Hi, I'd like us to build our own battery crop-spraying drone. The buyers are single growers and small contractors who order one at a time, so we'd make about 60 a year, each to order. They want a 16 litre tank and a 21 kg lift, because liquid fertiliser can weigh 1.3 kg a litre. Ready to fly without liquid, but with its pack, it should weigh 27 kg. They already own the packs: 12 cells, 44.4 V, 22 Ah, 182 x 204 x 64 mm, 5.9 kg. I want 15 minutes on one pack while a full tank of water is sprayed out, so an average of 3,900 W at most.

It has to give 2 litres a minute at up to 3.5 bar, over a band 6 m wide from 3 m above the crop. Full thrust should be at least 1.7 times the loaded weight, for gusts. If one motor or its electronics quits with a full load, it must still come home. It'll land on rough ground, so allow for one side touching first at twice the loaded weight. It gets covered in fertiliser and hosed down every evening. The pilot needs a lit view ahead and an obstacle warning.

Keep it under 2.4 m across with everything spinning and under 750 mm high. It must stow by hand, without tools, on a 1.5 m square of van floor. Crash damage should be repairable in the customer's yard with hand keys. Parts and our labour should stay under €7,000 without the pack. That matters more to these buyers than the last kilo.

# The design

## What the loads come to

Empty mass plus load is 48 kg. I size for 49 kg, or 480 N, to cover a small overshoot. The cases are:

- **Gust:** 1.7 × 480 = 816 N of thrust.
- **One drive dead:** the rest must balance lift, tilt and turn.
- **Landing on one side:** 2 × 480 N on two legs, 480 N each.
- **Energy:** 44.4 V × 22 Ah = 977 Wh, which gives 3,900 W for 15 minutes.

## Eight rotors on four forks

| Choice | Taken | Alternative | Why it loses |
|---|---|---|---|
| Rotors | eight, 584 mm | four, 0.97 m at the width limit | a dead rotor can't be balanced |
| | | six, 0.77 m at the width limit | with one dead, four carry 120 N each and the fifth must idle, with nothing left to trim |
| Arms | four forked | eight straight | eight 58 mm clamps touch at a 70 mm radius and close the bays that hold the electronics |
| Tubes | aluminium | carbon, same sizes | saves about 1.1 kg, but costs more; price outranks the last kilo |
| Pack | in a bay on the tank | on top of the body | 5.9 kg would be lifted over the rotors |

With one of eight dead, the hardest-worked rotor carries 0.18 of the weight, 85 N of its 118 N. Neighbouring rotors are at least 623 mm apart, which leaves 39 mm between tips. The discs span 2.10 m from side to side and 2.22 m at the widest.

## Thrust, torque and current

Full thrust is 8 × 118 = 944 N. Each rotor then draws 55 A × 44.4 V = 2.4 kW. At about 85% motor efficiency and 6,200 rpm that is 3.2 N m. At 180 rpm/V the motor gives 0.053 N m/A, so the controller's 66 A limit gives 3.5 N m. Hover needs about 1.6 N m of the rated 2.

Two 698 bearings carry the shaft; 118 N is small beside their static rating of about 0.9 kN. The bell's lid is a fan that draws air through the windings.

All eight at full thrust take 440 A, allowed for 10 s. The main plug is rated at 250 A, or 500 A for 10 s. Each motor has its own 60 A fuse, so a failed pod doesn't take the others with it.

Each blade pulls with about 1.9 kN. Its bronze bush is 8 × 8 mm outside, so the nylon round it sees 30 MPa.

## Arms that fold

At the root clamp, two rotors at 639 mm make 2 × 118 × 0.639 = 151 N m. The 40 × 2 mm tube sees 70 MPa, against about 240 MPa yield. The 30 × 1.5 mm branch sees 118 × 0.349 = 41 N m where it leaves the hinge, or 45 MPa.

Each branch folds 98 mm beyond the fork's centre. Two halves butt together, and a hand-turned M42 × 2 sleeve draws them shut with about 750 N from 5 N m. The fold carries 118 × 0.384 = 45 N m. The preload alone resists only about 750 × 0.020 = 15 N m; above that the sleeve works as a tie, and stiffness needs testing. A loaded hover gives 60 × 0.384 = 23 N m, so the faces part in every loaded hover, and a sleeve alone could work loose. Keeping them shut takes 5 × 23/15 = 7.7 N m; a better grip or wider faces must be worked out. Its catch is an M4 thumb screw through its wall, which presses on the hinge end. At full thrust the tie's 45/0.020 = 2,250 N can turn the sleeve back with 2,250 × 0.002/2π = 0.7 N m. Of 0.4 N m by finger, the screw's locking patch takes about 0.1; the rest gives about 375 N at the tip, and 375 × 0.15 × 0.020 = 1.1 N m of hold. That hold must still be tested under vibration, and a screw that turns freely is changed.

Neighbouring branches fold toward each other, one to 100° and the other to 62°. Stowed, the craft is about 1.28 m square. A spring pin drags with about 2 N m and holds a folded branch up to 30° of tilt.

## Tank, spray and legs

The tank hangs by lugs on four saddles, pinned and clamped to the legs. Its bay leaves 21 mm for fingers on each side of the pack, and a gutter drains it.

Liquid runs through a strainer, flow meter and pump to four nozzles, 240 mm below the side pods. Four 110-015 tips give about 2.4 L/min at 3 bar.

The legs lean out 16.5° to a 520 mm track. One-sided landing gives 480 N × 122 mm = 58 N m at the socket, or 95 MPa in a 25 × 1.5 mm tube. If the 960 N comes on the skid's two ends, its middle sees up to 480 × 166 mm = 80 N m, or 172 MPa.

## How sixty a year are made

Tools are kept for shapes that need them. The rest comes from tube, sheet, bar and milling.

| Pieces | Material | Process and what it asks |
|---|---|---|
| Root, arm, leg, skid and drop tubes | 6061-T6 | sawn, drilled; arm ends turned to a lead-in, drop tubes slotted |
| Frame plates, deck, fork plates, pump plate | 6061-T6 | laser-cut flat outlines |
| Clamps, forks, pods, sockets, tees, saddles | 6061-T6 | milled; straight bores and open pockets |
| Hinge halves | 7075-T6 | turned, then milled |
| Sleeves, bells, bearing towers | 6061-T6 | turned, then anodised |
| Motor shafts | 420 stainless | turned, journal ground |
| Hub plates and caps | 7075-T6 | milled |
| Blades | PA6-GF30 | injection-moulded, gated at the root so fibres lie along the pull |
| Tank | HDPE | rotomoulded; turned neck spin-welded on |
| Canopy, lower shell | ABS | vacuum-formed with 3° draft |
| Lamp hoods, mast foot | PA12 | nylon powder printing |
| Flat seals, pads | EPDM, foam, silicone | cut from sheet |
| Power boards | FR4 | etched, assembled, sealed |

Stators, magnet rings, bearings, pump, flow meter, nozzle bodies, avionics, radar, and the camera with two lamps are bought.

## Leads and hoses across the folds

Each root tube carries two power pairs and two signal leads, with slack. They cross the folds in braided sleeving. The motor unplugs inside its pod, and the pod inside its tube. Clear 12 mm hose feeds the pump; 8 mm hose runs in clips under the arms, with a push-in union by each drop rod.

## Building it and mending it

The lower plate first takes the lower shell, leg sockets and distribution board. Motors and pods are built next, then branches, then forked arms. These are laid in the lower clamps, plugged in and closed under the upper plate. Legs, skids, pump, tank and nozzles follow; the canopy, blades and pack come last.

To change an arm, lift the canopy, part the plugs and hoses, remove one key screw and slacken the clamp. The arm then draws out.

## Against the brief

- **21 kg lift, 1.7 times weight:** met by calculation, with full thrust for up to 10 s at a time, 944/480 = 1.97.
- **16 litres:** to be tested by a measured fill of the tank.
- **27 kg empty:** missed; estimated at 27.8 kg, still to be weighed. Carbon for every tube, legs and skids included, would give about 27.8 − 1.1 = 26.7 kg; weighing must show that any error stays within the 0.3 kg left, of which the eight sleeve catches take 0.02 and each millimetre added to the lower plate 0.18. Will you pay for it, or take the 0.8 kg?
- **15 minutes, 3,900 W:** missed. Hover takes 132 A full and 66 A empty, so about 99 A or 4,400 W on average. With 15% left in the pack that is 0.85 × 22 × 60/99 = 11 minutes. Rotors of 0.63 m, the width limit, would still take about 4,400 × 0.584/0.63 = 4,080 W. A tank is out in 16/2 = 8 minutes: would 11 do?
- **One drive dead:** thrust suffices; to be tested in flight, after a bench run at 85/118 × 3.2 = 2.3 N m, since the motor is rated for 2; unless its maker allows 2.3 for the flight home, a stronger one is needed.
- **Under 2.4 m across, 750 mm high:** met, 2.22 m at the widest and 640 mm.
- **1.5 m stowed, by hand:** met, 1.28 m; branches must be folded in turn.
- **2 L/min at up to 3.5 bar, 6 m band:** to be tested, with hose losses and downwash.
- **One-sided landing:** not shown. The tubes leave margin, 172 of 240 MPa, but each leg bends the 4 mm lower plate with 480 × 0.158 = 76 N m at the socket's inner edge: 230 MPa even if all 124 mm of half width share it. It needs a thicker plate or a doubler, then drop tests.
- **Customers' pack:** to be tested; 182 × 204 mm in a 224 × 212 mm bay leaves 4 mm at each end. A rotomoulded bay can vary by 2 mm there, which is all that 208 mm would leave; the longer bay costs about 0.05 litres. The strap loops leave only (183 − 182)/2 = 0.5 mm a side, too little if a pack swells; they must move outward.
- **Fertiliser and hosing:** to be tested, once the motors' bearings, listed without seals, are changed for sealed ones.
- **Lit view and obstacle warning:** fitted; range to be tested.
- **Yard repair:** to be tested with hand keys; the arm tubes are glued, so a forked arm is changed whole.
- **60 a year:** the processes suit it; the hours per craft must still be worked out.
- **€7,000:** not costed; parts and labour must be added up before release.

Pulling the main plug is the only full isolation; there is no separate stop button. The plug sits amid the blades, so a guarded switch on the pilot's handset stops all eight motors. Its line runs from the receiver straight to a gate on the flight controller's motor outputs, past the flight program, and each speed controller is set to stop its motor when the pulses end. Without the radio link the switch can't act, so it is tried before every start; what the craft does when the link drops must still be set and tested.

We can't release the drone until the lower plate is strengthened, the folds stay shut in a loaded hover, and the motor stop and the sleeve catches have been tested.

design.py (build123d, millimetres) builds the pieces and their assembly, and ends with product, the parts list, where each made piece names the folder of its shop programs. Its other words: bodies: what moves as one, the first standing still; joins: how the copies of a body hold; joints: a tree, each at 0 in the pose drawn; stops: copies that meet at the end of a range; couples: gears, screws, belts and cables; cables: drawn only; order: each copy with the way it comes from, and how far; show: about six seconds of the product at work; carries: the load of its use; yearly: how many are made in a year; spec: the ratings, loads, sizes and flows of such a product; drives: what moves each axis; tools: tool points with their payload; balances: it walks, flies, swims or balances. Part 1 of 4:

FILE: design.py
"""Eight-rotor crop-spraying drone: four forked arms with folding branches, a 16 litre tank, four drop nozzles."""
import functools
import math

from build123d import *


# ---------------------------------------------------------------- sizes
# Axes
ARM_Z = 502                 # all arm tubes lie at this height
FORK_R = 393                # body centre to fork centre
BRANCH_ANGLE = 41           # each branch, from its root tube
BRANCH_L = 482              # fork centre to rotor axis
FOLD_U, FOLD_V = 98, 14.5   # fold: along the branch, and its pivot beside the tube axis
FOLD_ANGLE = 100
PROP_D, PIVOT_R = 584, 25
BLADE_SWING = (-100, 116)   # back and forward, until the blade meets bell or hub
PROP_HEADINGS = (90, 2, -1, 89, 88, -6, 5, 95)

ROOT_D, ROOT_WALL, ROOT_START = 40, 2, 68
ARM_D, ARM_WALL = 30, 1.5
LEG_D, LEG_WALL = 25, 1.5
SKID_D, SKID_WALL, SKID_L = 20, 2, 476
DROP_D, DROP_WALL, DROP_L = 16, 1.5, 158
SEAT_PLAY, LEAD_IN = 0.25, 0.5   # a socket takes drawn tube of +-0.15, and leaves room for the glue
EDGE_BREAK = 0.3            # on cut edges that a hand or a seal meets
STRETCH = 0.97              # the bore of a rubber or foam ring, of the tube that it grips

PITCH = {2: 0.4, 3: 0.5, 4: 0.7, 5: 0.8, 6: 1}
CLEAR = {2: 2.4, 3: 3.4, 4: 4.5, 5: 5.5}

# Centre frame
SHEET, FLOOR_T, FRAME_H = 2.5, 4, 46
FLOOR_Z, ROOF_Z = ARM_Z - FRAME_H / 2, ARM_Z + FRAME_H / 2
LOWER_PLATE, UPPER_PLATE, HATCH = (132, 135, 226), (131, 118, 176), (66, 72, 92)   # octagons: half width, half length, x + y at the corners
CLAMP_L, CLAMP_W, CLAMP_GAP = 50, 58, 1
CLAMP_R = ROOT_START + CLAMP_L / 2
CLAMP_BOLTS = [(x, y) for x in (-17, 17) for y in (-24.5, 24.5)]
DOWEL_D, DOWEL_L, DOWEL_HOLE, DOWELS = 6, 8, 6.1, [(0, -20), (0, 20)]   # beside the tube, they carry the arm's bending from the clamp into the plates
DOWEL_SEAT = DOWEL_L - SHEET
KEY_AT, KEY_HOLE = (-15, 0), 5.1   # one screw sets the arm level, near the tube's end, where it is hardly bent; without it the arm draws out of the slackened clamp
BUSH_WALL, BUSH_L = 1.2, 5   # it keeps the leads off the sawn end of the root tube
REAM_UNDER = 0.02           # a hole that a pin is pressed into
POST_X, POST_Y, POST_W, POST_BACK, POST_SCREW_Z, POST_COVE = 125, 26, 10, 5, 8, (6.5, 2.2)
LEAD_HOLE, LOOM_HOLE, GROMMET_D = (-20, -118), (92, -18), 24
CLINCH_HOLE, STANDOFF_HOLE, STANDOFF_H = 5.4, 7.1, 14   # the arms' fuses hang under the board
PDB, PDB_T, PDB_TAIL, PDB_HOLE_D = (56, 56, 79), 2, (24, 88), 4.3
PDB_HOLES = [(40, 0), (0, 40), (-40, 0), (0, -40)]
PDB_Z = FLOOR_Z - FLOOR_T + STANDOFF_H
PDB_POLES, LUG_PITCH = [(-9.5, -14), (9.5, -14)], 14   # each battery lead ends in a three-hole lug
PDB_TERMINALS = [(x, y + k * LUG_PITCH) for k in range(3) for x, y in PDB_POLES]
XT60_R, XT60_Y, XT60, XT60_PINS = 46, 10, (17, 15.5, 8), [(-15.4, -3.6), (-15.4, 3.6)]   # XT60PW connector
SPACER_H, PAD_T = 26, 2
DECK_Z = PDB_Z + PDB_T + SPACER_H
CONTROLLER, MODULE = (40, 56, 15), (32, 46, 13)
MODULE_AT = {"power": (102, 20), "receiver": (-96, 0), "hub": (0, 114)}

# Body shells
SHELL_WALL, SHELL_DRAFT, CROWN_R, SEAM_GAP = 2, 3, 700, 0.8
SEAM_SEAL = (7, 1)          # a T of rubber: its back laps both shells from inside, and the seam squeezes its stem by a fifth
FLOOR_SQUEEZE = 1           # of the sponge between the lower plate and the shell
SHELL_X, SHELL_Y, SHELL_CORNER, SHOULDER_X, BAND_X, BAND_Y = 139, 156, 235, 52, 78, 150
SHOULDER_H, BAND_H, BELLY_H, CHIN_X, CHIN_H = 50, 43, 42, 60, 59
COLLAR_R, COLLAR_D, NOTCH_D = SHELL_CORNER / math.sqrt(2), 54, 45
LEG_WINDOW = (97, 28, 26.5)   # inner edge, half width, below the seam: they open under the lower plate's seal, and drain the belly
CAMERA, CAMERA_DROP, CAMERA_SCREWS, CAMERA_LEAD = (100, 30, 27), 22, [(-15, 10), (15, 10)], (0, 7)
SEALING_T, SEALED_T = 1, 0.8   # rubber under what is screwed to the shells, free and squeezed
WHIP_Y, WHIP_DROP, WHIP_L, WHIP_SWEEP = 42, 11, 84, 32
MAST_R, MAST_D, MAST_L, MAST_FOOT_H, GPS_D, GPS_H = 195, 5, 96, 36, 62, 16

# Fork
FORK_H, FORK_BACK, FORK_W, FORK_FACE, FORK_FACE_W = 48, 52, 50, 40, 40
FORK_COLLAR_D, FORK_COLLAR_END, FORK_ROOT_SEAT = 49, 65, 18
NECK_D, NECK_END, STUB_SEAT, NECK_SCREW = 36, 66, 22, 56
FORK_WAYS = (30, 4, 22)     # cable bores: from the root, its end past the centre, from each branch
FORK_POCKET, FORK_POCKETS = (10, 14, 6), [(x, z) for x in (13, 26) for z in (-8.5, 8.5)]
FORK_PLATE_T, LOBE_U, LOBE_R, FORK_ROOT_SCREW = 2, 30, 17, 40
FORK_SCREWS = [(0, 0), (-FORK_ROOT_SCREW, 0), *[(LOBE_U * math.cos(math.radians(BRANCH_ANGLE)), s * LOBE_U * math.sin(math.radians(BRANCH_ANGLE))) for s in (-1, 1)]]

# Fold, measured from the faces that butt; under the sleeve
# The sleeve screws on the stub and its shoulder draws the hinge end against it, with 750 N from 5 N m by hand; butt faces and sleeve carry the arm's 45 N m.
BARREL_D, WAY_D, WAY_MOUTH, STUB_WAY_D = 39.5, 18, 1, 20
LOCK_D, LOCK_PITCH, STUB_THREAD, SLEEVE_RELIEF = 42, 2, (-29, -13), (-12, -8)   # M42 x 2
KNUCKLE_R, KNUCKLE_W, KNUCKLE_PLAY, KNUCKLE_ROOM = 5, 12, 0.2, 7
PIN_D, PIN_L, PIN_SPRING = 4, 22, 0.04   # a coiled spring pin, tight in all three eyes: it drags with about 2 N m, and a folded arm stays put up to 30 degrees of tilt
KNUCKLE_DEPTH = round((BARREL_D / 2 - FOLD_V) * math.tan(math.radians(FOLD_ANGLE / 2)), 2)
END_L, END_SEAT, END_SCREW = 35, 8, 13
SLEEVE_D, SLEEVE_RIM_D, SLEEVE_FROM, SLEEVE_TO, SLEEVE_TRAVEL = 48, 50, -26, 38, 36
SLEEVE_BORE, SLEEVE_EYE = round(LOCK_D - 1.08 * LOCK_PITCH, 2), ARM_D + 0.8   # the bore is the thread's core
O_RING, O_GROOVE_D, O_GROOVE_W = (30, 1.5), 32.4, 2   # under the sleeve's ring, it wipes the tube; its drag keeps the sleeve in place when drawn back
CATCH_AT, CATCH_L, CATCH_HEAD = 24, 8, (16, 6)   # a thumb screw through the sleeve presses on the hinge end, and locks the sleeve at any angle; it is slackened before the sleeve is turned
O_LEAD_L, O_LEAD_ANGLE, O_LEAD_R, O_LEAD_TIP_R = 2, 18, 2, 0.3   # on each end of the tube, a lead-in to ISO 3601-2 with its edges rounded
BRAID_D = 10.5              # the braided sleeving round the leads where they cross the fold
RING_T, RING_SCREW_R = 3, 21.9

# Pod, measured from the rotor axis at the height of the tube
POD_D, POD_W, POD_TOP, POD_SPLIT, POD_BOTTOM = 72, 44, 15, -3, -21
POD_NOSE, NOSE_TOP, NOSE_CHIN, NOSE_RAMP = 56, 3, -14, 30
POD_SHOULDER, POD_END, POD_SEAT, POD_NECK_D, POD_GAP = -38, -86, -41, 36, 0.4
POD_ROOM_D, POD_CEILING, POD_FLOOR, POD_WAY_D = 64, 10, -13, 19
POD_SCREWS, POD_SCREW_SEAT = [(x, y) for x in (-50, -82, 44) for y in (-18.3, 18.3)], -10
POD_PINS, SEAL_T, SEAL_SQUEEZE = (-66, -75), 3, 0.4
LOOM_Z, LOOM = 3, (10.4, 3.6)   # the slot that grips the three leads where they enter the pod
NECK_RIBS, RIB_FLOOR = [-42 - 5 * k for k in range(7)], 16.5
FIN_GAP, FIN_FLOOR, LONG_FINS = 3, -18, (-31, 25, 31, 37)
SHORT_FINS = [(-25, 6), (-19, 22), (-13, 22), (-7, 22), (7, 22), (13, 27), (19, 22)]   # each with where it ends, short of the nozzle's pad or a thread
LENS_W, LENS_T, LENS_L, HOOD_W, HOOD_H = 26, 8, 7, 40, (11, 3)
PHASE_HOLE, PHASE_HOLE_D = (26, 0), 9
PHASE_WAYS = [(-0.8, -1.6), (1.8, 0), (-0.8, 1.6)]
ESC_D, ESC_T, ESC_PAD_T, ESC_TONGUE, ESC_PLAY = 62, 1.6, 1, (48, 24, 5.5), 1   # the tongue lies in the nose: its end, width and corners
ESC_BOSS_D, ESC_BOSS_H, ESC_SCREW_R, ESC_SCREW_ANGLES = 6, 0.8, 25.6, (-57, 57, 180)   # on its bosses the board stays flat, and squeezes the pad by a fifth
ESC_SCREWS = [(ESC_SCREW_R * math.cos(math.radians(a)), ESC_SCREW_R * math.sin(math.radians(a))) for a in ESC_SCREW_ANGLES]
ESC_Z = POD_FLOOR + ESC_BOSS_H
MR60, MR60_POLES, PHASE_PLUG_AT, POD_PLUG_AT = (13, 21, 8), (-0.31, 0, 0.31), (-4, 0, -4), (-100, 0, -2)   # the motor unplugs in the pod, the pod in the tube
DROP_SCREWS = [(x, y) for x in (-11, 11) for y in (-11, 11)]

# Motor, a 6215 outrunner
SHAFT_D, BEARING_D, BEARING_W, BEARING_Z = 8, 19, 6, (10, 25)   # bearing 698
TOWER_SPIGOT_D, TOWER_FLANGE_D, TOWER_TOP, TOWER_SCREW_R = 24, 42, 33, 15
STATOR_D, STATOR_BORE, STATOR_H, STATOR_Z, SLOTS, POLES = 62, 38, 15, 19.5, 24, 28
MAGNET_BORE, MAGNET_D, MAGNET_H, MAGNET_Z = 62.8, 67.6, 16, 19
BELL_D, BELL_FROM, BELL_CEILING, BELL_TOP, BELL_GROOVE = 70, 17.5, 37, 41, (35.85, 3.15, 0.6)
# The lid is a fan: air comes in under the skirt (530 mm2), rises through the windings, and is flung along channels and out of windows in the groove (340 mm2), 2 L/s in hover.
FAN_WAYS, FAN_CHANNEL, FAN_WINDOW = 12, (20, 28.7, 6), (38, 16, 3)   # channel: from, to, width; window: centre, diameter, height
FAN_ROOF = BELL_GROOVE[0] + BELL_GROOVE[1]
PILOT_D, SHAFT_FLANGE_D, SHAFT_FLANGE_T, SHAFT_END = 12, 32, 3, 10.3   # the shaft slides through its bearings, and an end screw clamps their inner rings on a spacer
SHOULDER_D, END_WASHER = 11, (5.3, 10, 1)

# Propeller
HUB_L, HUB_W, HUB_T, HUB_CAP_T, HUB_RIB = 70, 20, 3, 2.5, (60, 12, 1.5)
HUB_SCREWS, PILLAR_X, PILLAR_D, PIVOT_D, PIVOT_GRIP = [(x, y) for x in (-6, 6) for y in (-11, 11)], 11.5, 6.2, 6, 2.2
WASHER_T, BLADE_ROOT_D, BLADE_ROOT_T = 1.6, 20, 8
PIVOT_L, BLADE_BUSH_D, BLADE_EYE_D = 16, 8, 8.05   # a bronze bush on a steel pin; a blade's 1.9 kN at 6,200 rpm is 20 MPa across the eye and 30 on the bush
BLADE_CORE = (7, 30, 2, 2.2)   # the eye is cored on the side that the pin doesn't bear on: radius, half angle, width, depth
DRAG_WASHER, DRAG_GAP, PIVOT_FOOT = (10.2, 16, 2), 1.6, (10, 1)   # squeezed by a fifth under each blade, the rubber drags with 0.2 N m
HUB_GAP = DRAG_GAP + BLADE_ROOT_T + WASHER_T
BLADE_Z = BELL_TOP + HUB_T + DRAG_GAP + BLADE_ROOT_T / 2
BLADE_L = PROP_D / 2 - PIVOT_R
BLADE_ROWS = [   # from the pivot: station, trailing edge, leading edge, thickness, pitch angle
    (0, -9.5, 9.5, 5.6, 0), (12, -9.5, 9.5, 5.6, 1), (25, -16, 10.5, 5.4, 9), (40, -28, 13, 4.8, 15), (56, -33, 15, 4.2, 17), (80, -32, 15, 4, 16.5),
    (120, -28, 14, 3.5, 13), (160, -24, 12, 3, 11), (200, -19.5, 10, 2.6, 9.5), (235, -15, 8.5, 2.2, 8), (255, -12.5, 7.5, 1.9, 7.5), (263, -10, 6, 1.7, 7), (BLADE_L, -6, 3, 1.5, 7)]
BLADE_EDGE, CAMBER = 0.9, 0.055   # the camber, as a share of the chord, gives 59 N at 4,300 rpm and 118 N at 6,200
AEROFOIL = [(0, 0, 0), (0.08, 0.6, 0.38), (0.3, 1, 0.92), (0.65, 0.7, 0.87), (1, 0, 0)]   # shares of chord, thickness and camber

# Drop nozzle
MOUNT_FLANGE_D, MOUNT_FLANGE_T, MOUNT_D, MOUNT_L, MOUNT_SEAT, MOUNT_SCREW = 38, 5, 24, 48, 10, 30
HOSE_D, HOSE_SLOT, HOSE_SLOT_AT = 8, (28, 9), 54
NOZZLE_GRIP, NOZZLE_L, NOZZLE_SCREW, NOZZLE_BOSSES, VALVE_DROP = 22, 66, 11, 25, 47
ARM_CLIP_U, ROOT_CLIP_R, ARM_EYE, ROOT_EYE = 220, 255, 23, 28
UNION_AT, UNION_L = (-66, 0, -52), 40

# Landing gear
TRACK, LEG_Y, LEG_ANGLE = 520, 72, 16.5
FOAM_D, FOAM_L, PLUG_H = 33, 98, 8
FOAM_WALL = round((FOAM_D - STRETCH * SKID_D) / 2, 1)
SKID_Z = FOAM_D / 2
LEG_RISE = (FLOOR_Z - FLOOR_T - SKID_Z) / math.cos(math.radians(LEG_ANGLE))   # skid axis to lower plate, along the leg
LEG_TOP_X = TRACK / 2 - LEG_RISE * math.sin(math.radians(LEG_ANGLE))
SOCKET_D, SOCKET_L, SOCKET_SEAT, SOCKET_BOLT, SOCKET_WEDGE = 31, 50, 10, 32, 14
SOCKET_SLIT = (2, 18)       # width, and where it ends: the cross bolt draws the socket shut on the leg
SOCKET_FLANGE, SOCKET_SCREWS = (-22, 8, 26), [(x, y) for x in (-12, 1) for y in (-21, 21)]
TEE_W, TEE_L, TEE_BARREL_D, TEE_H, TEE_SEAT, TEE_BOLT = 32, 64, 28, 72, 14, 28
BOLT_HOLE, BOLT_GRIP, SPOT_D = 4.2, 29, 12   # cross bolts, between spot faces
LEG_L = round(LEG_RISE - SOCKET_SEAT - TEE_SEAT, 1)
SADDLE, SADDLE_GAP, SADDLE_BOLT = (17, 50, 16), 0.8, 18.5
TANK_BOLTS, TANK_SADDLE, PUMP_SADDLE = 246, 264, 328   # along the leg
LUG_T, SADDLE_PIN = 4, (4, 6)   # the tank hangs on a lug of each inner saddle, which is pinned to the leg

# Tank, in heights above its bottom
TANK_Z, TANK_H, TANK_WALL, TANK_EDGE, TANK_RIM = 130, 180, 3, 10, 7
TANK_X, TANK_Y, TANK_END_X, TANK_RIDGE_Y, TANK_BILGE, TANK_PROW = 175, 212, 132, 125, 68, 72
TANK_TAIL, TANK_CHEEK = 10, ((175, -128, 84), (6, -4, -7))   # the rear is longer than the front; the facet under each front corner
ROOF_ANGLE, BELLY_ANGLE, BILGE_ANGLE, QUARTER_ANGLE = 29, 24, 39, 30
SNOUT_X, SNOUT_Y, SNOUT_H = 57, 248, 164
BAY, BAY_Y, BAY_FLOOR = (224, 212), -3, 125   # bay for a 12S 22,000 mAh pack, with 21 for the fingers on each side, and 4 at each end, of which moulding may take 2
RIDGE_NOTCHES = [(0, 1, 52, 10), (-87, -1, 26, 4), (87, -1, 26, 4)]   # middle, rear or front, width, depth
GUTTER_W, GUTTER_X, GUTTER_FALL = 24, -103, 4   # under the strap's tail, it drains the bay
FILLER_Y, FILLER_D, FILLER_TOP, FILLER_MOUTH, CAP_D, CAP_H, CAP_PITCH, GASKET_T = -190, 100, 198, 84, 112, 26, 3, 3
FILLER_NECK_H, FILLER_BORE, FILLER_LIP = 17, 78, 3   # the threaded neck is turned and spin-welded on
CAP_CEILING, CAP_WALL, VENT_AT = 0.7 * GASKET_T, 3.3, (12, -22)   # screwed home with 2 N m, the cap squeezes its sponge gasket on the neck's narrow lip
FILLER_SEAT = FILLER_TOP - FILLER_NECK_H
BOSS_FLANGE, BOSS_D = 4, 11   # spin-weld boss
OUTLET_AT, OUTLET_D, METER_AT, METER_SCREW = (-48, 20), 34, (62, 20), 24
DRAIN_D, DRAIN_PITCH, DRAIN_BORE, DRAIN_L, DRAIN_PORT = 40, 2, 28, 17, 29   # the drain neck is the sump; its cap screws off with the strainer
DRAIN_O_RING, DRAIN_GROOVE_D, DRAIN_GROOVE = (24, 2), 24.6, (11, 2.65)
BATTERY, BATTERY_PAD_T, STRAP_W, STRAP_T = (182, 204, 64), 5, 25, 1.5
LOOP_X, LOOP_EYE, LOOP_T = 94.5, 8, 6   # on the bay's floor, the loops stop the pack sideways, and the strap pulls straight down
RADAR, RADAR_Y, RADAR_BOSS_X, RADAR_SCREWS = (66, 58, 18), -229, 40, [(-20, 19), (20, 19)]
BRACKET_T, BRACKET_R, BRACKET_BASE, BRACKET_LEG, BRACKET_WINDOW = 2, 2.5, (96, 8, 12), (60, 30), (28, 4)
PUMP_SCREWS, PUMP_PLATE, PUMP_PORT = [(y, z) for y in (-32, 32) for z in (2, 48)], (42, -14, 58, 11), (26, 30, -42)
PUMP_PLATE_T, SUCTION_D, BRANCH_PORTS = 4, 12, (7, -7)
SIDE_TEE, PLUG_AT = (162, 0, 460), (42, -150, 391)
MAIN, MAIN_POLE, MAIN_CONTACT = (28, 34, 16), 7.5, 10   # anti-spark connector with 10 mm contacts

BOTTOM, TOP = (Align.CENTER, Align.CENTER, Align.MIN), (Align.CENTER, Align.CENTER, Align.MAX)
X_WAY, Y_WAY = Rot(0, 90, 0), Rot(-90, 0, 0)   # turn a piece's z into x or y
FLIP = Rot(180, 0, 0)


def sin(a):
    return math.sin(math.radians(a))


def cos(a):
    return math.cos(math.radians(a))


def tan(a):
    return math.tan(math.radians(a))


def polar(r, count, start=0):
    return [(r * cos(start + 360 * k / count), r * sin(start + 360 * k / count)) for k in range(count)]


def octagon(x, y, corner):
    return [(x, corner - x), (corner - y, y), (y - corner, y), (-x, corner - x), (-x, x - corner), (y - corner, -y), (corner - y, -y), (x, x - corner)]


def facing(origin, normal):
    return Plane(origin, z_dir=normal).location


# ---------------------------------------------------------------- features
class Drilled(BasePartObject):
    """A flat-bottomed hole, down from each current location."""

    def __init__(self, d, depth):
        super().__init__(Solid.make_cylinder(d / 2, depth, Plane.XY.offset(-depth)), mode=Mode.SUBTRACT)


class Seat(BasePartObject):
    """A flat-bottomed bore with a lead-in."""

    def __init__(self, d, depth):
        super().__init__(Solid.revolve(section([(0, 0), (d / 2 + LEAD_IN, 0), (d / 2, -LEAD_IN), (d / 2, -depth), (0, -depth)]), 360, Axis.Z), mode=Mode.SUBTRACT)


class Tapped(BasePartObject):
    """A blind thread, drilled three pitches deeper."""

    def __init__(self, m, depth):
        core = Solid.make_cylinder((m - PITCH[m]) / 2, depth + 3 * PITCH[m], Plane.XY.offset(-depth - 3 * PITCH[m]))
        super().__init__(core.fuse(Solid.make_cylinder(m / 2, depth, Plane.XY.offset(-depth))), mode=Mode.SUBTRACT)


def section(points):
    """Half the section of a round piece, from (radius, height) points."""
    return Face(Wire.make_polygon([(r, 0, z) for r, z in points]))


def tube(d, wall, length):
    return section([(d / 2 - wall, 0), (d / 2, 0), (d / 2, length), (d / 2 - wall, length)])


# ---------------------------------------------------------------- places
ARMS = [Pos(0, 0, ARM_Z) * Rot(0, 0, 45 + 90 * k) for k in range(4)]
FORKS = [arm * Pos(FORK_R, 0, 0) for arm in ARMS]
HANDS = [-1, 1] * 4   # a rotor's sense, seen from above, and the side that its branch folds to
HEADINGS = [45 + 90 * (i // 2) + HANDS[i] * BRANCH_ANGLE for i in range(8)]
BRANCHES = [FORKS[i // 2] * Rot(0, 0, HANDS[i] * BRANCH_ANGLE) for i in range(8)]
FOLDS = [b * Pos(FOLD_U, 0, 0) * Rot(90 - 90 * hand, 0, 0) * X_WAY for b, hand in zip(BRANCHES, HANDS)]
SLEEVES = [b * Pos(FOLD_U, 0, 0) * X_WAY * Rot(0, 0, 20) for b in BRANCHES]
PODS = [b * Pos(BRANCH_L, 0, 0) for b in BRANCHES]
ROTORS = [pod * Rot(0, 0, PROP_HEADINGS[i] - HEADINGS[i]) for i, pod in enumerate(PODS)]
PIVOTS = [[rotor * Rot(0, 0, a) * Pos(PIVOT_R, 0, BLADE_Z) for a in (0, 180)] for rotor in ROTORS]
SPRAYING = (0, 3, 4, 7)   # the side branches
DROPS = [PODS[i] * Pos(0, 0, POD_BOTTOM) for i in SPRAYING]
NOZZLES = [d * Pos(0, 0, -MOUNT_SEAT - DROP_L + NOZZLE_GRIP) for d in DROPS]
SKIDS = [Pos(s * TRACK / 2, 0, SKID_Z) * Rot(0, -s * LEG_ANGLE, 0) for s in (1, -1)]
TEES = [skid * Pos(0, y, 0) for skid in SKIDS for y in (-LEG_Y, LEG_Y)]
LEGS = [tee * Rot(0, 0, 180 * (k // 2)) for k, tee in enumerate(TEES)]   # x points outward
LEG_TOPS = [Pos(s * LEG_TOP_X, y, FLOOR_Z) * Rot(0, 0, 90 - 90 * s) for s in (1, -1) for y in (-LEG_Y, LEG_Y)]
POSTS = [Rot(0, 0, a) * Pos(POST_X, y, 0) for a in (0, 180) for y in (-POST_Y, POST_Y)]
SEAM, TANK = Pos(0, 0, ARM_Z), Pos(0, 0, TANK_Z)
PUMP = SKIDS[0] * Pos(SADDLE[0] + PUMP_PLATE_T, 0, PUMP_SADDLE)
MAST = ARMS[0] * Pos(MAST_R, 0, 0)
CAP = TANK * Pos(0, FILLER_Y, FILLER_TOP)
PLUGS = [arm * Pos(XT60_R, y, PDB_Z + PDB_T - ARM_Z) for arm in ARMS for y in (-XT60_Y, XT60_Y)]


def on_wall(heading, half, across, height):
    """A place on the drafted outside of a shell, z outward, from the middle of the seam."""
    return Rot(0, 0, heading) * Pos(half - abs(height) * tan(SHELL_DRAFT), across, height) * Rot(0, -math.copysign(SHELL_DRAFT, height), 0) * Plane.YZ.location


SHELL_SCREWS = {s: [on_wall(a, SHELL_X, y, s * POST_SCREW_Z) for a in (0, 180) for y in (-POST_Y, POST_Y)] for s in (1, -1)}
NOSE = on_wall(-90, BAND_Y, 0, -CAMERA_DROP)
WHIP = on_wall(180, SHELL_X, -WHIP_Y, -WHIP_DROP)
GROMMETS = [Pos(*LEAD_HOLE, -CHIN_H), Pos(*LOOM_HOLE, -BELLY_H)]
BELLY = Pos(0, RADAR_Y, TANK_PROW + (-RADAR_Y - TANK_Y) * tan(BELLY_ANGLE)) * Rot(-BELLY_ANGLE, 0, 0)   # on the tank, z inward
BOSSES = [
    *[TANK.inverse() * leg * Pos(-SADDLE[0] - BOSS_FLANGE, y, TANK_BOLTS) * X_WAY for leg in LEGS for y in (-SADDLE_BOLT, SADDLE_BOLT)],
    *[Pos(x, BAY_Y, BAY_FLOOR) for x in (-LOOP_X, LOOP_X)],
    *[BELLY * Pos(x, 0, 0) * FLIP for x in (-RADAR_BOSS_X, RADAR_BOSS_X)],
    *[Pos(METER_AT[0], METER_AT[1] + y, 0) * FLIP for y in (-METER_SCREW, METER_SCREW)]]
BRACKET = TANK * BELLY * Pos(0, 0, -BOSS_FLANGE - BRACKET_T)
BRACKET_BEND = 90 - BELLY_ANGLE
BRACKET_FACE = Pos(0, BRACKET_BASE[2], -BRACKET_R) * Rot(-BRACKET_BEND, 0, 0) * Pos(0, 0, BRACKET_R)   # its leg: y down, z to the rear
RADAR_AT = BRACKET * BRACKET_FACE * Pos(0, RADAR[1] / 2 + 3, 0) * FLIP


# ---------------------------------------------------------------- centre frame
def make_lower_plate():
    with BuildPart() as plate:
        with BuildSketch() as outline:
            Polygon(*octagon(*LOWER_PLATE), align=None)
            fillet(outline.vertices(), 10)
            with Locations(LEAD_HOLE, LOOM_HOLE):
                Circle(GROMMET_D / 2, mode=Mode.SUBTRACT)
            with PolarLocations(CLAMP_R, 4, 45), Locations(*CLAMP_BOLTS):
                Circle(CLINCH_HOLE / 2, mode=Mode.SUBTRACT)
            with PolarLocations(CLAMP_R, 4, 45), Locations(*DOWELS):
                Circle(DOWEL_HOLE / 2, mode=Mode.SUBTRACT)
            with Locations(*PDB_HOLES):
                Circle(STANDOFF_HOLE / 2, mode=Mode.SUBTRACT)
            with Locations(*POSTS):
                Circle(CLEAR[3] / 2, mode=Mode.SUBTRACT)
            with Locations(*[Pos(0, 0, -FLOOR_Z) * top for top in LEG_TOPS]), Locations(*SOCKET_SCREWS):
                Circle(CLEAR[4] / 2, mode=Mode.SUBTRACT)
        extrude(amount=FLOOR_T)
    return plate.part


def make_upper_plate():
    with BuildPart() as plate:
        with BuildSketch() as outline:
            Polygon(*octagon(*UPPER_PLATE), align=None)
            Polygon(*octagon(*HATCH), align=None, mode=Mode.SUBTRACT)
            fillet(outline.vertices(), 10)
            with PolarLocations(CLAMP_R, 4, 45), Locations(*CLAMP_BOLTS):
                Circle(CLEAR[4] / 2, mode=Mode.SUBTRACT)
            with PolarLocations(CLAMP_R, 4, 45), Locations(*DOWELS):
                Circle(DOWEL_HOLE / 2, mode=Mode.SUBTRACT)
            with PolarLocations(CLAMP_R, 4, 45), Locations(KEY_AT):
                Circle(CLEAR[5] / 2, mode=Mode.SUBTRACT)
            with Locations(*POSTS):
                Circle(CLEAR[3] / 2, mode=Mode.SUBTRACT)
        extrude(amount=SHEET)
    return plate.part


def make_arm_clamp():
    with BuildPart() as clamp:
        with BuildSketch(Plane.XY.offset(CLAMP_GAP / 2)):
            RectangleRounded(CLAMP_L, CLAMP_W, 3)
        extrude(amount=(FRAME_H - CLAMP_GAP) / 2)
        Cylinder(ROOT_D / 2, CLAMP_L, rotation=(0, 90, 0), mode=Mode.SUBTRACT)
        with Locations((0, 0, FRAME_H / 2)):
            with Locations(*DOWELS):
                Drilled(DOWEL_D - REAM_UNDER, DOWEL_SEAT)
                Drilled(DOWEL_D - 0.2, DOWEL_SEAT + 0.7)
            with Locations(KEY_AT):
                Drilled(5, FRAME_H / 2)
            with Locations(*CLAMP_BOLTS):
                Drilled(CLEAR[4], FRAME_H / 2)
    return clamp.part


def make_side_post():
    crest = SHELL_X - SHELL_WALL / cos(SHELL_DRAFT) - POST_X
    foot = crest - FRAME_H / 2 * tan(SHELL_DRAFT)
    with BuildPart() as post:
        with BuildSketch(Plane.XZ):
            Polygon((-POST_BACK, -FRAME_H / 2), (foot, -FRAME_H / 2), (crest, 0), (foot, FRAME_H / 2), (-POST_BACK, FRAME_H / 2), align=None)
            with Locations((crest + POST_COVE[0] - POST_COVE[1], 0)):   # the seam's seal passes here
                Circle(POST_COVE[0], mode=Mode.SUBTRACT)
        extrude(amount=POST_W / 2, both=True)
        with Locations(Pos(0, 0, FRAME_H / 2), FLIP * Pos(0, 0, FRAME_H / 2)):
            Tapped(3, 6.5)
        with Locations(*POST_SIDE_HOLES):
            Tapped(3, 7)
    return post.part


POST_SIDE_HOLES = [POSTS[0].inverse() * SHELL_SCREWS[s][0] * Pos(0, 0, -SHELL_WALL) for s in (1, -1)]


def make_deck():
    with BuildPart() as deck:
        with BuildSketch() as outline:
            Polygon(*octagon(46, 46, 54), align=None)
            fillet(outline.vertices(), 5)
            with Locations(*PDB_HOLES):
                Circle(CLEAR[4] / 2, mode=Mode.SUBTRACT)
        extrude(amount=SHEET)
    return deck.part


# Once tested, the board is dipped in conformal coating, all but its contacts
def make_distribution_board():
    with BuildPart() as board:
        with BuildSketch() as outline:
            Polygon(*octagon(*PDB), align=None)
            Rectangle(2 * PDB_TAIL[0], PDB_TAIL[1], align=(Align.CENTER, Align.MIN))
            fillet(outline.vertices(), 2)
            with Locations(*PDB_HOLES):
                Circle(PDB_HOLE_D / 2, mode=Mode.SUBTRACT)
            with Locations(*PDB_TERMINALS):
                Circle(2.6, mode=Mode.SUBTRACT)
            with Locations(*[Pos(0, 0, -PDB_Z - PDB_T) * plug for plug in PLUGS]), Locations(*XT60_PINS):
                Circle(1.35, mode=Mode.SUBTRACT)
        extrude(amount=PDB_T)
    return board.part


def make_pad(size, t=PAD_T, margin=2):
    with BuildPart() as pad:
        with BuildSketch():
            RectangleRounded(size[0] - 2 * margin, size[1] - 2 * margin, 4)
        extrude(amount=t)
    return pad.part


def make_controller_pad():
    return make_pad(CONTROLLER)


def make_module_pad():
    return make_pad(MODULE)


def make_battery_pad():
    return make_pad(BATTERY, BATTERY_PAD_T, 8)


# ---------------------------------------------------------------- shells
SHOULDER = [(SHOULDER_X, -SHELL_Y), (SHELL_CORNER - SHELL_Y, -SHELL_Y), (SHELL_X, SHELL_X - SHELL_CORNER), (SHELL_X, SHELL_CORNER - SHELL_X), (SHELL_CORNER - SHELL_Y, SHELL_Y), (SHOULDER_X, SHELL_Y)]


def oblong(x, y):
    return [(-x, -y), (x, -y), (x, y), (-x, y)]


def dome(outline, corner, height, edge, inset, skirt, crowned=False):
    """A drafted, round-edged body that stands on the seam, smaller all round by inset, and goes on below it by skirt."""
    with BuildPart() as body:
        with BuildSketch(Plane.XY.offset(-skirt)):
            Polygon(*outline, align=None)
            if inset:
                offset(amount=skirt * tan(SHELL_DRAFT) - inset / cos(SHELL_DRAFT), kind=Kind.INTERSECTION)
        extrude(amount=skirt + height - inset + 5 * crowned, taper=SHELL_DRAFT)
        fillet([e for e in body.edges() if abs(e.tangent_at().Z) > 0.9], corner - inset)
        if crowned:
            with Locations((0, 0, height - CROWN_R)):
                Sphere(CROWN_R - inset, rotation=(90, 0, 0), mode=Mode.INTERSECT)
        fillet(body.faces().sort_by(Axis.Z)[-1].edges(), edge - inset)
    return body.part


@functools.cache
def canopy_form(inset, skirt=0):
    shoulder, band = dome(SHOULDER, 14, SHOULDER_H, 12, inset, skirt, True), dome(oblong(BAND_X, BAND_Y), 9, BAND_H, 7, inset, skirt, True)
    return band + shoulder + shoulder.mirror(Plane.YZ)


@functools.cache
def belly_form(inset, skirt=0):
    shoulder, chin = dome(SHOULDER, 14, BELLY_H, 12, inset, skirt), dome(oblong(CHIN_X, BAND_Y), 8, CHIN_H, 6, inset, skirt)
    band = dome(oblong(BAND_X, BAND_Y - 1), 14, BELLY_H - 1, 12, inset, skirt)
    return (band + chin + shoulder + shoulder.mirror(Plane.YZ)).mirror(Plane.XY)


NOTCHES = [Rot(0, 0, 45 + 90 * k) * Pos(COLLAR_R + 2, 0, 0) * X_WAY for k in range(4)]


def make_canopy():
    outside, inside = canopy_form(0), canopy_form(SHELL_WALL)
    with BuildPart() as canopy:
        add(outside)
        add(inside, mode=Mode.SUBTRACT)
        split(bisect_by=Plane.XY.offset(SEAM_GAP / 2))
        with Locations(*NOTCHES):
            Drilled(NOTCH_D, 14)
        with Locations(*SHELL_SCREWS[1]):
            Drilled(CLEAR[3], 2 * SHELL_WALL)
    return canopy.part


def make_lower_shell():
    outside, inside = belly_form(0), belly_form(SHELL_WALL)
    inner, half, below = LEG_WINDOW
    with BuildPart() as shell:
        add(outside)
        add(inside, mode=Mode.SUBTRACT)
        split(bisect_by=Plane.XY.offset(-SEAM_GAP / 2), keep=Keep.BOTTOM)
        with Locations(*NOTCHES):
            Drilled(NOTCH_D, 14)
        with BuildSketch(Plane.XY.offset(-below)):
            with GridLocations(2 * (inner + half), 2 * LEG_Y, 2, 2):
                RectangleRounded(2 * half, 2 * half, 6)
        extrude(amount=-CHIN_H, mode=Mode.SUBTRACT)
        with Locations(*[g * FLIP for g in GROMMETS]):
            Drilled(GROMMET_D, 2 * SHELL_WALL)
        with Locations(*SHELL_SCREWS[-1], *[NOSE * Pos(*p) for p in CAMERA_SCREWS]):
            Drilled(CLEAR[3], 2 * SHELL_WALL)
        with Locations(NOSE * Pos(*CAMERA_LEAD), WHIP):
            Drilled(6.5, 2 * SHELL_WALL)
    return shell.part


def seam_outline(inset):
    """The lower shell's outline at the seam, smaller all round by inset."""
    with BuildSketch() as outline:
        for points, corner in ((SHOULDER, 14), ([(-x, y) for x, y in SHOULDER[::-1]], 14), (oblong(BAND_X, BAND_Y - 1), 14), (oblong(CHIN_X, BAND_Y), 8)):
            with BuildSketch() as patch:
                Polygon(*points, align=None)
                if inset:
                    offset(amount=-inset, kind=Kind.INTERSECTION)
                fillet(patch.vertices(), corner - inset)
    return outline.sketch


def make_seam_seal(heading):
    """The length between two root collars."""
    high, thick = SEAM_SEAL
    outside, inside, room = (seam_outline(inset) for inset in (0, SHELL_WALL, SHELL_WALL + thick))
    with BuildPart() as seal:
        extrude(outside, thick / 2, both=True)
        extrude(inside, high / 2, both=True)
        extrude(room, high, both=True, mode=Mode.SUBTRACT)
        with Locations(*NOTCHES):
            Drilled(NOTCH_D, 14)
        with Locations(Rot(0, 0, heading - 45)):
            Box(2 * SHELL_Y, 2 * SHELL_Y, 2 * high, align=(Align.MIN, Align.MIN, Align.CENTER), mode=Mode.INTERSECT)
    return seal.part


def make_floor_seal():   # closed-cell sponge round the lower plate, which the shell's wall squeezes
    wall = seam_outline(SHELL_WALL + FRAME_H / 2 * tan(SHELL_DRAFT) - FLOOR_SQUEEZE)
    with BuildPart() as seal:
        with BuildSketch():
            add(wall)
            with BuildSketch(mode=Mode.SUBTRACT) as plate:
                Polygon(*octagon(*LOWER_PLATE), align=None)
                fillet(plate.vertices(), 10)
        extrude(amount=FLOOR_T)
    return seal.part


def make_camera_gasket():
    with BuildPart() as gasket:
        with BuildSketch():
            SlotOverall(CAMERA[0] - 2, CAMERA[1] - 1)
            with Locations(*CAMERA_SCREWS):
                Circle(CLEAR[3] / 2, mode=Mode.SUBTRACT)
            with Locations(CAMERA_LEAD):
                Circle(3.5, mode=Mode.SUBTRACT)
        extrude(amount=SEALING_T)
    return gasket.part


def make_mast_foot():
    with BuildPart() as foot:
        with BuildSketch(Plane.YZ):
            Circle(ROOT_D / 2 + 2.5)
            with Locations((0, -ROOT_D / 2 - 6)):
                RectangleRounded(11, 12, 2)
        extrude(amount=6, both=True)
        Cylinder(5.5, MAST_FOOT_H, align=BOTTOM)
        Cylinder(ROOT_D / 2, 14, rotation=(0, 90, 0), mode=Mode.SUBTRACT)
        Box(14, 1.5, ROOT_D, align=TOP, mode=Mode.SUBTRACT)
        with Locations((0, 0, MAST_FOOT_H)):
            Drilled(MAST_D + 0.2, 12)
        with Locations(MAST_PINCH):
            Drilled(CLEAR[3], 11)
    return foot.part


MAST_PINCH = Pos(0, 5.5, -ROOT_D / 2 - 7) * Y_WAY


def make_mast():
    with BuildPart() as mast:
        Cylinder(MAST_D / 2, MAST_L, align=BOTTOM)
    return mast.part


# ---------------------------------------------------------------- arms
ROOT_L = FORK_R - FORK_ROOT_SEAT - ROOT_START
ROOT_SCREW = FORK_R - FORK_ROOT_SCREW - ROOT_START
ARM_START = FOLD_U + END_SEAT
ARM_L = BRANCH_L + POD_SEAT - ARM_START


def across(d, z, angle):
    """A place on the outside of a round piece, z outward."""
    return Rot(0, 0, angle) * Pos(d / 2, 0, z) * X_WAY


ROOT_HOLES = [across(ROOT_D, ROOT_SCREW, a) for a in (0, 180)]
ROOT_KEY_HOLE = across(ROOT_D, CLAMP_L / 2 + KEY_AT[0], 180)
ARM_PIN_HOLES = [across(ARM_D, BRANCH_L + x - ARM_START, a) for x in POD_PINS for a in (90, 270)]
ARM_LOCK_HOLE = across(ARM_D, END_SCREW - END_SEAT, 270)
ARM_PIN_HOLE_D, ARM_LOCK_HOLE_D = 3.1, 4.1
ARM_PIN_MOUTH_D = ARM_PIN_HOLE_D + 2 * EDGE_BREAK
ARM_LEAD = [(ARM_D / 2 - O_LEAD_L * tan(O_LEAD_ANGLE), ARM_L), (ARM_D / 2, ARM_L - O_LEAD_L)]


def make_root_tube():
    with BuildPart() as root:
        revolve(tube(ROOT_D, ROOT_WALL, ROOT_L), Axis.Z)
        with Locations(*ROOT_HOLES):
            Drilled(4.1, 5)
        with Locations(ROOT_KEY_HOLE):
            Drilled(KEY_HOLE, 5)
    return root.part


def make_arm_tube():
    with BuildPart() as arm:
        with BuildSketch(Plane.XZ) as wall:
            Polygon((ARM_D / 2 - ARM_WALL, ARM_L / 2), (ARM_D / 2, ARM_L / 2), *ARM_LEAD[::-1], (ARM_D / 2 - ARM_WALL, ARM_L), align=None)
            for corner, radius in zip(ARM_LEAD, (O_LEAD_TIP_R, O_LEAD_R)):   # the lead-ins lie inside the pod's clamp and the hinge
                fillet(wall.vertices().sort_by_distance(corner)[0], radius)
        revolve(axis=Axis.Z)
        mirror(about=Plane.XY.offset(ARM_L / 2))
        with Locations(*ARM_PIN_HOLES):   # the O-ring slides over their mouths
            CounterSinkHole(ARM_PIN_HOLE_D / 2, ARM_PIN_MOUTH_D / 2, 4, 90)
        with Locations(ARM_LOCK_HOLE):
            Drilled(ARM_LOCK_HOLE_D, 4)
    return arm.part


FORK_ROOT_CORNER = Vector(-FORK_BACK, FORK_W / 2)
FORK_OUTER_CORNER, FORK_INNER_CORNER = (Vector(FORK_FACE, s * FORK_FACE_W / 2).rotate(Axis.Z, BRANCH_ANGLE) for s in (1, -1))
FLANK_ANGLE = math.degrees(math.atan2(FORK_OUTER_CORNER.Y - FORK_ROOT_CORNER.Y, FORK_OUTER_CORNER.X - FORK_ROOT_CORNER.X))
FLANKS = [turn * Pos(FORK_OUTER_CORNER) * Rot(0, 0, FLANK_ANGLE + 180) * Plane.XZ.location for turn in (Rot(0, 0, 0), FLIP)]
NECKS = [turn * Rot(0, 0, BRANCH_ANGLE) * X_WAY for turn in (Rot(0, 0, 0), FLIP)]


def make_fork():
    half = [FORK_INNER_CORNER, FORK_OUTER_CORNER, FORK_ROOT_CORNER]
    with BuildPart() as fork:
        with BuildSketch():
            Polygon(*[(p.X, p.Y) for p in half], *[(p.X, -p.Y) for p in half[::-1]], align=None)
        extrude(amount=FORK_H / 2, both=True)
        with Locations(facing((-FORK_COLLAR_END, 0, 0), (-1, 0, 0))):
            Cylinder(FORK_COLLAR_D / 2, FORK_COLLAR_END - FORK_BACK, align=TOP)
            Seat(ROOT_D + SEAT_PLAY, FORK_COLLAR_END - FORK_ROOT_SEAT)
            Drilled(FORK_WAYS[0], FORK_COLLAR_END + FORK_WAYS[1])
        with Locations(*[neck * Pos(0, 0, NECK_END) for neck in NECKS]):
            Cylinder(NECK_D / 2, NECK_END - FORK_FACE, align=TOP)
            Seat(ARM_D, NECK_END - STUB_SEAT)
            Drilled(FORK_WAYS[2], NECK_END)
        with Locations(*[neck * across(NECK_D, NECK_SCREW, 90) for neck in NECKS]):
            Drilled(CLEAR[4], 5)
        with BuildSketch(*[Plane(flank) for flank in FLANKS]):
            with Locations(*FORK_POCKETS):
                RectangleRounded(*FORK_POCKET[:2], 2.5)
        extrude(amount=-FORK_POCKET[2], mode=Mode.SUBTRACT)
        with Locations(Pos(0, 0, FORK_H / 2), FLIP * Pos(0, 0, FORK_H / 2)), Locations(*FORK_SCREWS):
            Drilled(4, 11)
    return fork.part


def make_fork_plate():
    with BuildPart() as plate:
        with BuildSketch() as outline:
            with Locations(*FORK_SCREWS[2:]):
                Circle(LOBE_R)
            with GridLocations(0, FORK_W - 20, 1, 2), Locations((7 - FORK_BACK, 0)):
                Circle(6)
            make_hull()
            with Locations((FORK_SCREWS[2][0] + LOBE_R + 22, 0)):
                Circle(26, mode=Mode.SUBTRACT)
            with Locations(*FORK_SCREWS):
                Circle(CLEAR[4] / 2, mode=Mode.SUBTRACT)
            with Locations(Pos(-16, 15) * Rot(0, 0, 12), Pos(-16, -15) * Rot(0, 0, -12), Pos(20, 0) * Rot(0, 0, 90)):
                SlotOverall(22, 8, mode=Mode.SUBTRACT)
        extrude(amount=FORK_PLATE_T)
    return plate.part


STUB_OUTSIDE = [(ARM_D / 2 - 0.82, STUB_SEAT - FOLD_U), (ARM_D / 2 - 0.02, STUB_SEAT - FOLD_U + 0.8), (ARM_D / 2 - 0.02, NECK_END - FOLD_U), (NECK_D / 2, NECK_END - FOLD_U), (NECK_D / 2, STUB_THREAD[0]),
                (LOCK_D / 2 - 1.25, STUB_THREAD[0]), (LOCK_D / 2, STUB_THREAD[0] + 1.25), (LOCK_D / 2, STUB_THREAD[1] - 1.25), (BARREL_D / 2, STUB_THREAD[1])]
STUB_WAY_END = NECK_END - FOLD_U
STUB_SCREW = across(ARM_D, NECK_SCREW - FOLD_U, 90)


def knuckle(way):
    """The round end that carries the pivot pin, standing out from a butt face."""
    with BuildPart() as lug:
        with Locations((0, FOLD_V, 0)):
            Cylinder(KNUCKLE_R, BARREL_D, rotation=(0, 90, 0))
        Cylinder(BARREL_D / 2, KNUCKLE_R + 1, align=BOTTOM if way > 0 else TOP, mode=Mode.INTERSECT)
    return lug.part


def make_hinge_stub():
    lug = knuckle(1)
    with BuildPart() as stub:
        revolve(section([*STUB_OUTSIDE, (BARREL_D / 2, 0), (WAY_D / 2 + WAY_MOUTH, 0), (WAY_D / 2, -WAY_MOUTH), (WAY_D / 2, STUB_WAY_END), (STUB_WAY_D / 2, STUB_WAY_END), (STUB_WAY_D / 2, STUB_SEAT - FOLD_U)]), Axis.Z)
        add(lug)
        with BuildSketch(Plane.XY.offset(-KNUCKLE_DEPTH)):   # slot for the other half's knuckle
            with Locations((0, KNUCKLE_ROOM - 3)):
                Rectangle(KNUCKLE_W + KNUCKLE_PLAY, BARREL_D, align=(Align.CENTER, Align.MIN))
        extrude(amount=KNUCKLE_DEPTH + KNUCKLE_R + 1, mode=Mode.SUBTRACT)
        with Locations(Pos(BARREL_D / 2, FOLD_V, 0) * X_WAY):
            Drilled(PIN_D, BARREL_D)
        with Locations(STUB_SCREW):
            Drilled(4, 7)
    return stub.part


END_OUTSIDE = [(BARREL_D / 2, END_L - 0.8), (BARREL_D / 2 - 0.8, END_L)]
END_INSIDE = [((ARM_D + SEAT_PLAY) / 2 + 0.5, END_L), ((ARM_D + SEAT_PLAY) / 2, END_L - 0.5), ((ARM_D + SEAT_PLAY) / 2, END_SEAT), (WAY_D / 2, END_SEAT)]
END_SET_SCREW = across(BARREL_D, END_SCREW, 270)   # a peg through the tube's wall that backs the glue; it is sunk, not tightened


def make_hinge_end():
    lug = knuckle(-1)
    with BuildPart() as end:
        revolve(section([(WAY_D / 2, WAY_MOUTH), (WAY_D / 2 + WAY_MOUTH, 0), (BARREL_D / 2, 0), *END_OUTSIDE, *END_INSIDE]), Axis.Z)
        add(lug)
        Drilled(WAY_D + 2 * WAY_MOUTH, KNUCKLE_R)
        with BuildSketch(Plane.XY.offset(KNUCKLE_DEPTH)):   # room for the stub's two knuckles
            with GridLocations(KNUCKLE_W + 20, 0, 2, 1), Locations((0, KNUCKLE_ROOM + 10)):
                RectangleRounded(20, 20, 2.2)
        extrude(amount=-KNUCKLE_DEPTH - KNUCKLE_R - 1, mode=Mode.SUBTRACT)
        with Locations(Pos(BARREL_D / 2, FOLD_V, 0) * X_WAY):
            Drilled(PIN_D, BARREL_D)
        with Locations(END_SET_SCREW):
            Drilled(4, 7)
    return end.part


SLEEVE_OUTSIDE = [(SLEEVE_RIM_D / 2 - 0.5, SLEEVE_FROM), (SLEEVE_RIM_D / 2, SLEEVE_FROM + 0.5), (SLEEVE_RIM_D / 2, SLEEVE_FROM + 4), (SLEEVE_D / 2, SLEEVE_FROM + 5), (SLEEVE_D / 2, SLEEVE_TO)]
SLEEVE_SHOULDER = [(SLEEVE_BORE / 2, END_L), (SLEEVE_EYE / 2, END_L), (SLEEVE_EYE / 2, SLEEVE_TO - O_GROOVE_W), (O_GROOVE_D / 2, SLEEVE_TO - O_GROOVE_W), (O_GROOVE_D / 2, SLEEVE_TO)]
SLEEVE_RELIEF_D = LOCK_D + 0.4
RING_SCREWS = polar(RING_SCREW_R, 3, 180)
SLEEVE_CATCH = across(BARREL_D + 2 * CATCH_L, CATCH_AT, 180)   # under the screw's head, with its tip on the hinge end

def make_lock_sleeve():
    with BuildPart() as sleeve:
        revolve(section([*SLEEVE_OUTSIDE, *SLEEVE_SHOULDER[::-1], (SLEEVE_BORE / 2, SLEEVE_RELIEF[1]), (SLEEVE_RELIEF_D / 2, SLEEVE_RELIEF[1]), (SLEEVE_RELIEF_D / 2, SLEEVE_RELIEF[0]), (LOCK_D / 2, SLEEVE_RELIEF[0]),
                         (LOCK_D / 2, SLEEVE_FROM)]), Axis.Z)
        with Locations((0, 0, SLEEVE_TO)), Locations(*RING_SCREWS):
            Tapped(2, 5.6)
        with Locations(across(SLEEVE_D, CATCH_AT, 180)):
            Drilled(4, 5)
    return sleeve.part


def make_sleeve_ring():
    with BuildPart() as ring:
        with BuildSketch():
            Circle(SLEEVE_RIM_D / 2 + 0.5)
            Circle(SLEEVE_EYE / 2, mode=Mode.SUBTRACT)
            with Locations(*RING_SCREWS):
                Circle(CLEAR[2] / 2, mode=Mode.SUBTRACT)
        extrude(amount=RING_T)
    return ring.part


# ---------------------------------------------------------------- pod
def pod_outline(nose=POD_NOSE):
    with BuildSketch() as outline:
        with Locations(((nose + POD_SHOULDER) / 2, 0)):
            Rectangle(nose - POD_SHOULDER, POD_W)
        fillet(outline.vertices().group_by(Axis.X)[-1], 4)
        Circle(POD_D / 2)
        fillet([v for v in outline.vertices() if abs(v.X) < POD_D / 2 - 1 and abs(abs(v.Y) - POD_W / 2) < 0.01], 8)
    return outline.sketch


def board_outline(grow=0):
    """The speed controller's disc and tongue, larger all round by grow."""
    end, wide, corner = ESC_TONGUE
    with BuildSketch() as outline:
        Rectangle(end + grow, wide + 2 * grow, align=(Align.MIN, Align.CENTER))
        fillet(outline.vertices().group_by(Axis.X)[-1], corner + grow)
        Circle(ESC_D / 2 + grow)
    return outline.sketch


def neck_outline(split, flank):
    """Half of the tube clamp, from its split over upright flanks to a round crest."""
    way = math.copysign(1, flank - split)
    corner = math.degrees(math.atan2(abs(flank), POD_W / 2) + math.acos(POD_NECK_D / 2 / math.hypot(POD_W / 2, flank)))
    y, z = POD_NECK_D / 2 * cos(corner), way * POD_NECK_D / 2 * sin(corner)
    with BuildSketch(Plane.YZ.offset(POD_END)) as outline:
        with BuildLine():
            Polyline((y, z), (POD_W / 2, flank), (POD_W / 2, split), (-POD_W / 2, split), (-POD_W / 2, flank), (-y, z))
            ThreePointArc((-y, z), (0, way * POD_NECK_D / 2), (y, z))
        make_face()
    return outline.sketch


POD_MOUTH = facing((POD_END, 0, 0), (-1, 0, 0))
POD_PIN_HOLES = [facing((x, s * POD_W / 2, 0), (0, s, 0)) for x in POD_PINS for s in (1, -1)]
TOWER_SCREWS = polar(TOWER_SCREW_R, 3)


def make_pod_top():
    outline, drum, neck = pod_outline(), pod_outline(0), neck_outline(POD_SPLIT, 4)
    with BuildPart() as top:
        extrude(Pos(0, 0, POD_SPLIT) * outline, NOSE_TOP - POD_SPLIT)
        extrude(Pos(0, 0, NOSE_TOP) * drum, POD_TOP - NOSE_TOP)
        extrude(neck, POD_SHOULDER - POD_END, dir=(1, 0, 0))
        with Locations(*[(x, 0, RIB_FLOOR) for x in NECK_RIBS]):
            Box(2, POD_W, 3, align=BOTTOM, mode=Mode.SUBTRACT)
        with Locations(POD_MOUTH):
            Drilled(ARM_D + SEAT_PLAY, POD_SEAT - POD_END)
            Drilled(POD_WAY_D, -POD_END - POD_ROOM_D / 2 + 3)
        with Locations(*POD_PIN_HOLES):
            Drilled(3, 8)
        with Locations((0, 0, POD_TOP)):
            Seat(TOWER_SPIGOT_D, POD_TOP)
            with Locations(*TOWER_SCREWS):
                Drilled(CLEAR[3], POD_TOP)
            with Locations(PHASE_HOLE):
                Drilled(PHASE_HOLE_D, POD_TOP)
        with Locations(Pos(0, 0, POD_SPLIT) * FLIP):
            Drilled(POD_ROOM_D, POD_CEILING - POD_SPLIT)
            with Locations(*POD_SCREWS):
                Tapped(3, 6)
    return top.part


def make_pod_base():
    outline, neck, room = pod_outline(), neck_outline(POD_SPLIT - POD_GAP, -9), board_outline(ESC_PLAY)
    with BuildPart() as base:
        extrude(Pos(0, 0, POD_BOTTOM) * outline, POD_SPLIT - POD_BOTTOM)
        extrude(neck, POD_SHOULDER - POD_END, dir=(1, 0, 0))
        with BuildSketch(Plane.XZ):   # the nose's underside rises to the lamp
            Polygon((NOSE_RAMP, POD_BOTTOM), (POD_NOSE, POD_BOTTOM), (POD_NOSE, NOSE_CHIN), align=None)
        extrude(amount=POD_D / 2, both=True, mode=Mode.SUBTRACT)
        with BuildSketch(Plane.XY.offset(FIN_FLOOR)):   # cooling fins
            with Locations(*[(x, 0) for x in LONG_FINS]):
                Rectangle(FIN_GAP, POD_D)
            with Locations(*[(x, s * (end + POD_D / 4)) for x, end in SHORT_FINS for s in (-1, 1)]):
                SlotCenterToCenter(POD_D / 2, FIN_GAP, rotation=90)
        extrude(amount=POD_BOTTOM - FIN_FLOOR, mode=Mode.SUBTRACT)
        with Locations(POD_MOUTH):
            Drilled(ARM_D, POD_SEAT - POD_END)
        extrude(Pos(0, 0, POD_FLOOR) * room, POD_SPLIT - POD_FLOOR, mode=Mode.SUBTRACT)
        with Locations((0, 0, POD_SPLIT)):
            Box(POD_NOSE + 1, LENS_W, LENS_T, align=(Align.MIN, Align.CENTER, Align.MAX), mode=Mode.SUBTRACT)
            with Locations(*POD_SCREWS):
                Drilled(CLEAR[3], POD_SPLIT - POD_BOTTOM)
        with Locations((0, 0, POD_SCREW_SEAT)), Locations(*POD_SCREWS):
            Drilled(6, POD_SCREW_SEAT - POD_BOTTOM)
        with Locations((0, 0, ESC_Z)), Locations(*ESC_SCREWS):
            Cylinder(ESC_BOSS_D / 2, ESC_BOSS_H, align=TOP)
            Tapped(3, 5.2)
        with Locations(Pos(0, 0, POD_BOTTOM) * FLIP), Locations(*DROP_SCREWS):
            Tapped(3, 5.4)
    return base.part


def make_lamp_lens():
    with BuildPart() as lens:
        with BuildSketch():
            Rectangle(LENS_L - 1, LENS_W - 0.2, align=(Align.MAX, Align.CENTER))
            with GridLocations(0, 8, 1, 3), Locations((-4, 0)):
                Circle(5)
            Rectangle(2 * (LENS_L - 1), LENS_W - 0.2, mode=Mode.INTERSECT)
        extrude(amount=LENS_T)
    return lens.part


def make_lamp_hood():
    front, back = POD_NOSE - 1, POD_D / 2 - 6
    slope = Plane((front, 0, HOOD_H[1]), z_dir=(HOOD_H[0] - HOOD_H[1], 0, front - back))
    with BuildPart() as hood:
        with BuildSketch() as outline:
            with Locations(((front + back) / 2, 0)):
                Rectangle(front - back, HOOD_W)
            fillet(outline.vertices().group_by(Axis.X)[-1], 4)
            Circle(POD_D / 2 + 0.3, mode=Mode.SUBTRACT)
        extrude(amount=HOOD_H[0] + 1)
        split(bisect_by=slope, keep=Keep.BOTTOM)
        with BuildSketch():   # hollow
            with Locations((POD_D / 2 + 9.5, 0)):
                RectangleRounded(14, HOOD_W - 12, 2)
        extrude(amount=HOOD_H[1] - 1, mode=Mode.SUBTRACT)
    return hood.part


def make_tube_seal():
    with BuildPart() as seal:
        revolve(tube(POD_NECK_D + 2, (POD_NECK_D + 2 - STRETCH * ARM_D) / 2, SEAL_T), Axis.Z)
    return seal.part


def make_cable_grommet():   # in the tube's end, it takes the pull off the solder joints
    with BuildPart() as grommet:
        with BuildSketch():
            Circle((ARM_D - 2 * ARM_WALL) / STRETCH / 2)
            with Locations((-LOOM_Z, 0)):
                SlotOverall(*LOOM, rotation=90, mode=Mode.SUBTRACT)
                Rectangle(ARM_D, 0.4, align=(Align.MAX, Align.CENTER), mode=Mode.SUBTRACT)   # slit, to go over the leads
        extrude(amount=SEAL_T)
    return grommet.part


# Once tested, the board is potted against the spray, under its leads and their plugs; the resin is not drawn
def make_speed_controller():
    outline = board_outline()
    with BuildPart() as board:
        with BuildSketch() as shape:
            add(outline)
            fillet(shape.vertices().filter_by_position(Axis.X, 0, ESC_D / 2), 1)
            with Locations(*ESC_SCREWS):
                Circle(1.6, mode=Mode.SUBTRACT)
        extrude(amount=ESC_T)
    return board.part


def make_thermal_pad():
    with BuildPart() as pad:
        with BuildSketch():
            Circle(ESC_D / 2)
            with Locations(*ESC_SCREWS):
                Circle(ESC_BOSS_D / 2 + 0.3, mode=Mode.SUBTRACT)
        extrude(amount=ESC_PAD_T)
    return pad.part


TOWER_OUTSIDE = [(TOWER_SPIGOT_D / 2 - 0.52, POD_CEILING), (TOWER_SPIGOT_D / 2 - 0.02, POD_CEILING + 0.5), (TOWER_SPIGOT_D / 2 - 0.02, POD_TOP), (TOWER_FLANGE_D / 2, POD_TOP), (TOWER_FLANGE_D / 2, STATOR_Z),
                 (STATOR_BORE / 2 - 0.02, STATOR_Z), (STATOR_BORE / 2 - 0.02, TOWER_TOP - 0.5), (STATOR_BORE / 2 - 0.52, TOWER_TOP)]
TOWER_WAIST_D, BEARING_SEAT_R = 16, (BEARING_D - 0.01) / 2   # K7
TOWER_INSIDE = [(BEARING_SEAT_R + 0.4, TOWER_TOP), (BEARING_SEAT_R, TOWER_TOP - 0.4), (BEARING_SEAT_R, BEARING_Z[1]), (TOWER_WAIST_D / 2, BEARING_Z[1]),
                (TOWER_WAIST_D / 2, BEARING_Z[0] + BEARING_W), (BEARING_SEAT_R, BEARING_Z[0] + BEARING_W), (BEARING_SEAT_R, POD_CEILING + 0.4), (BEARING_SEAT_R + 0.4, POD_CEILING)]
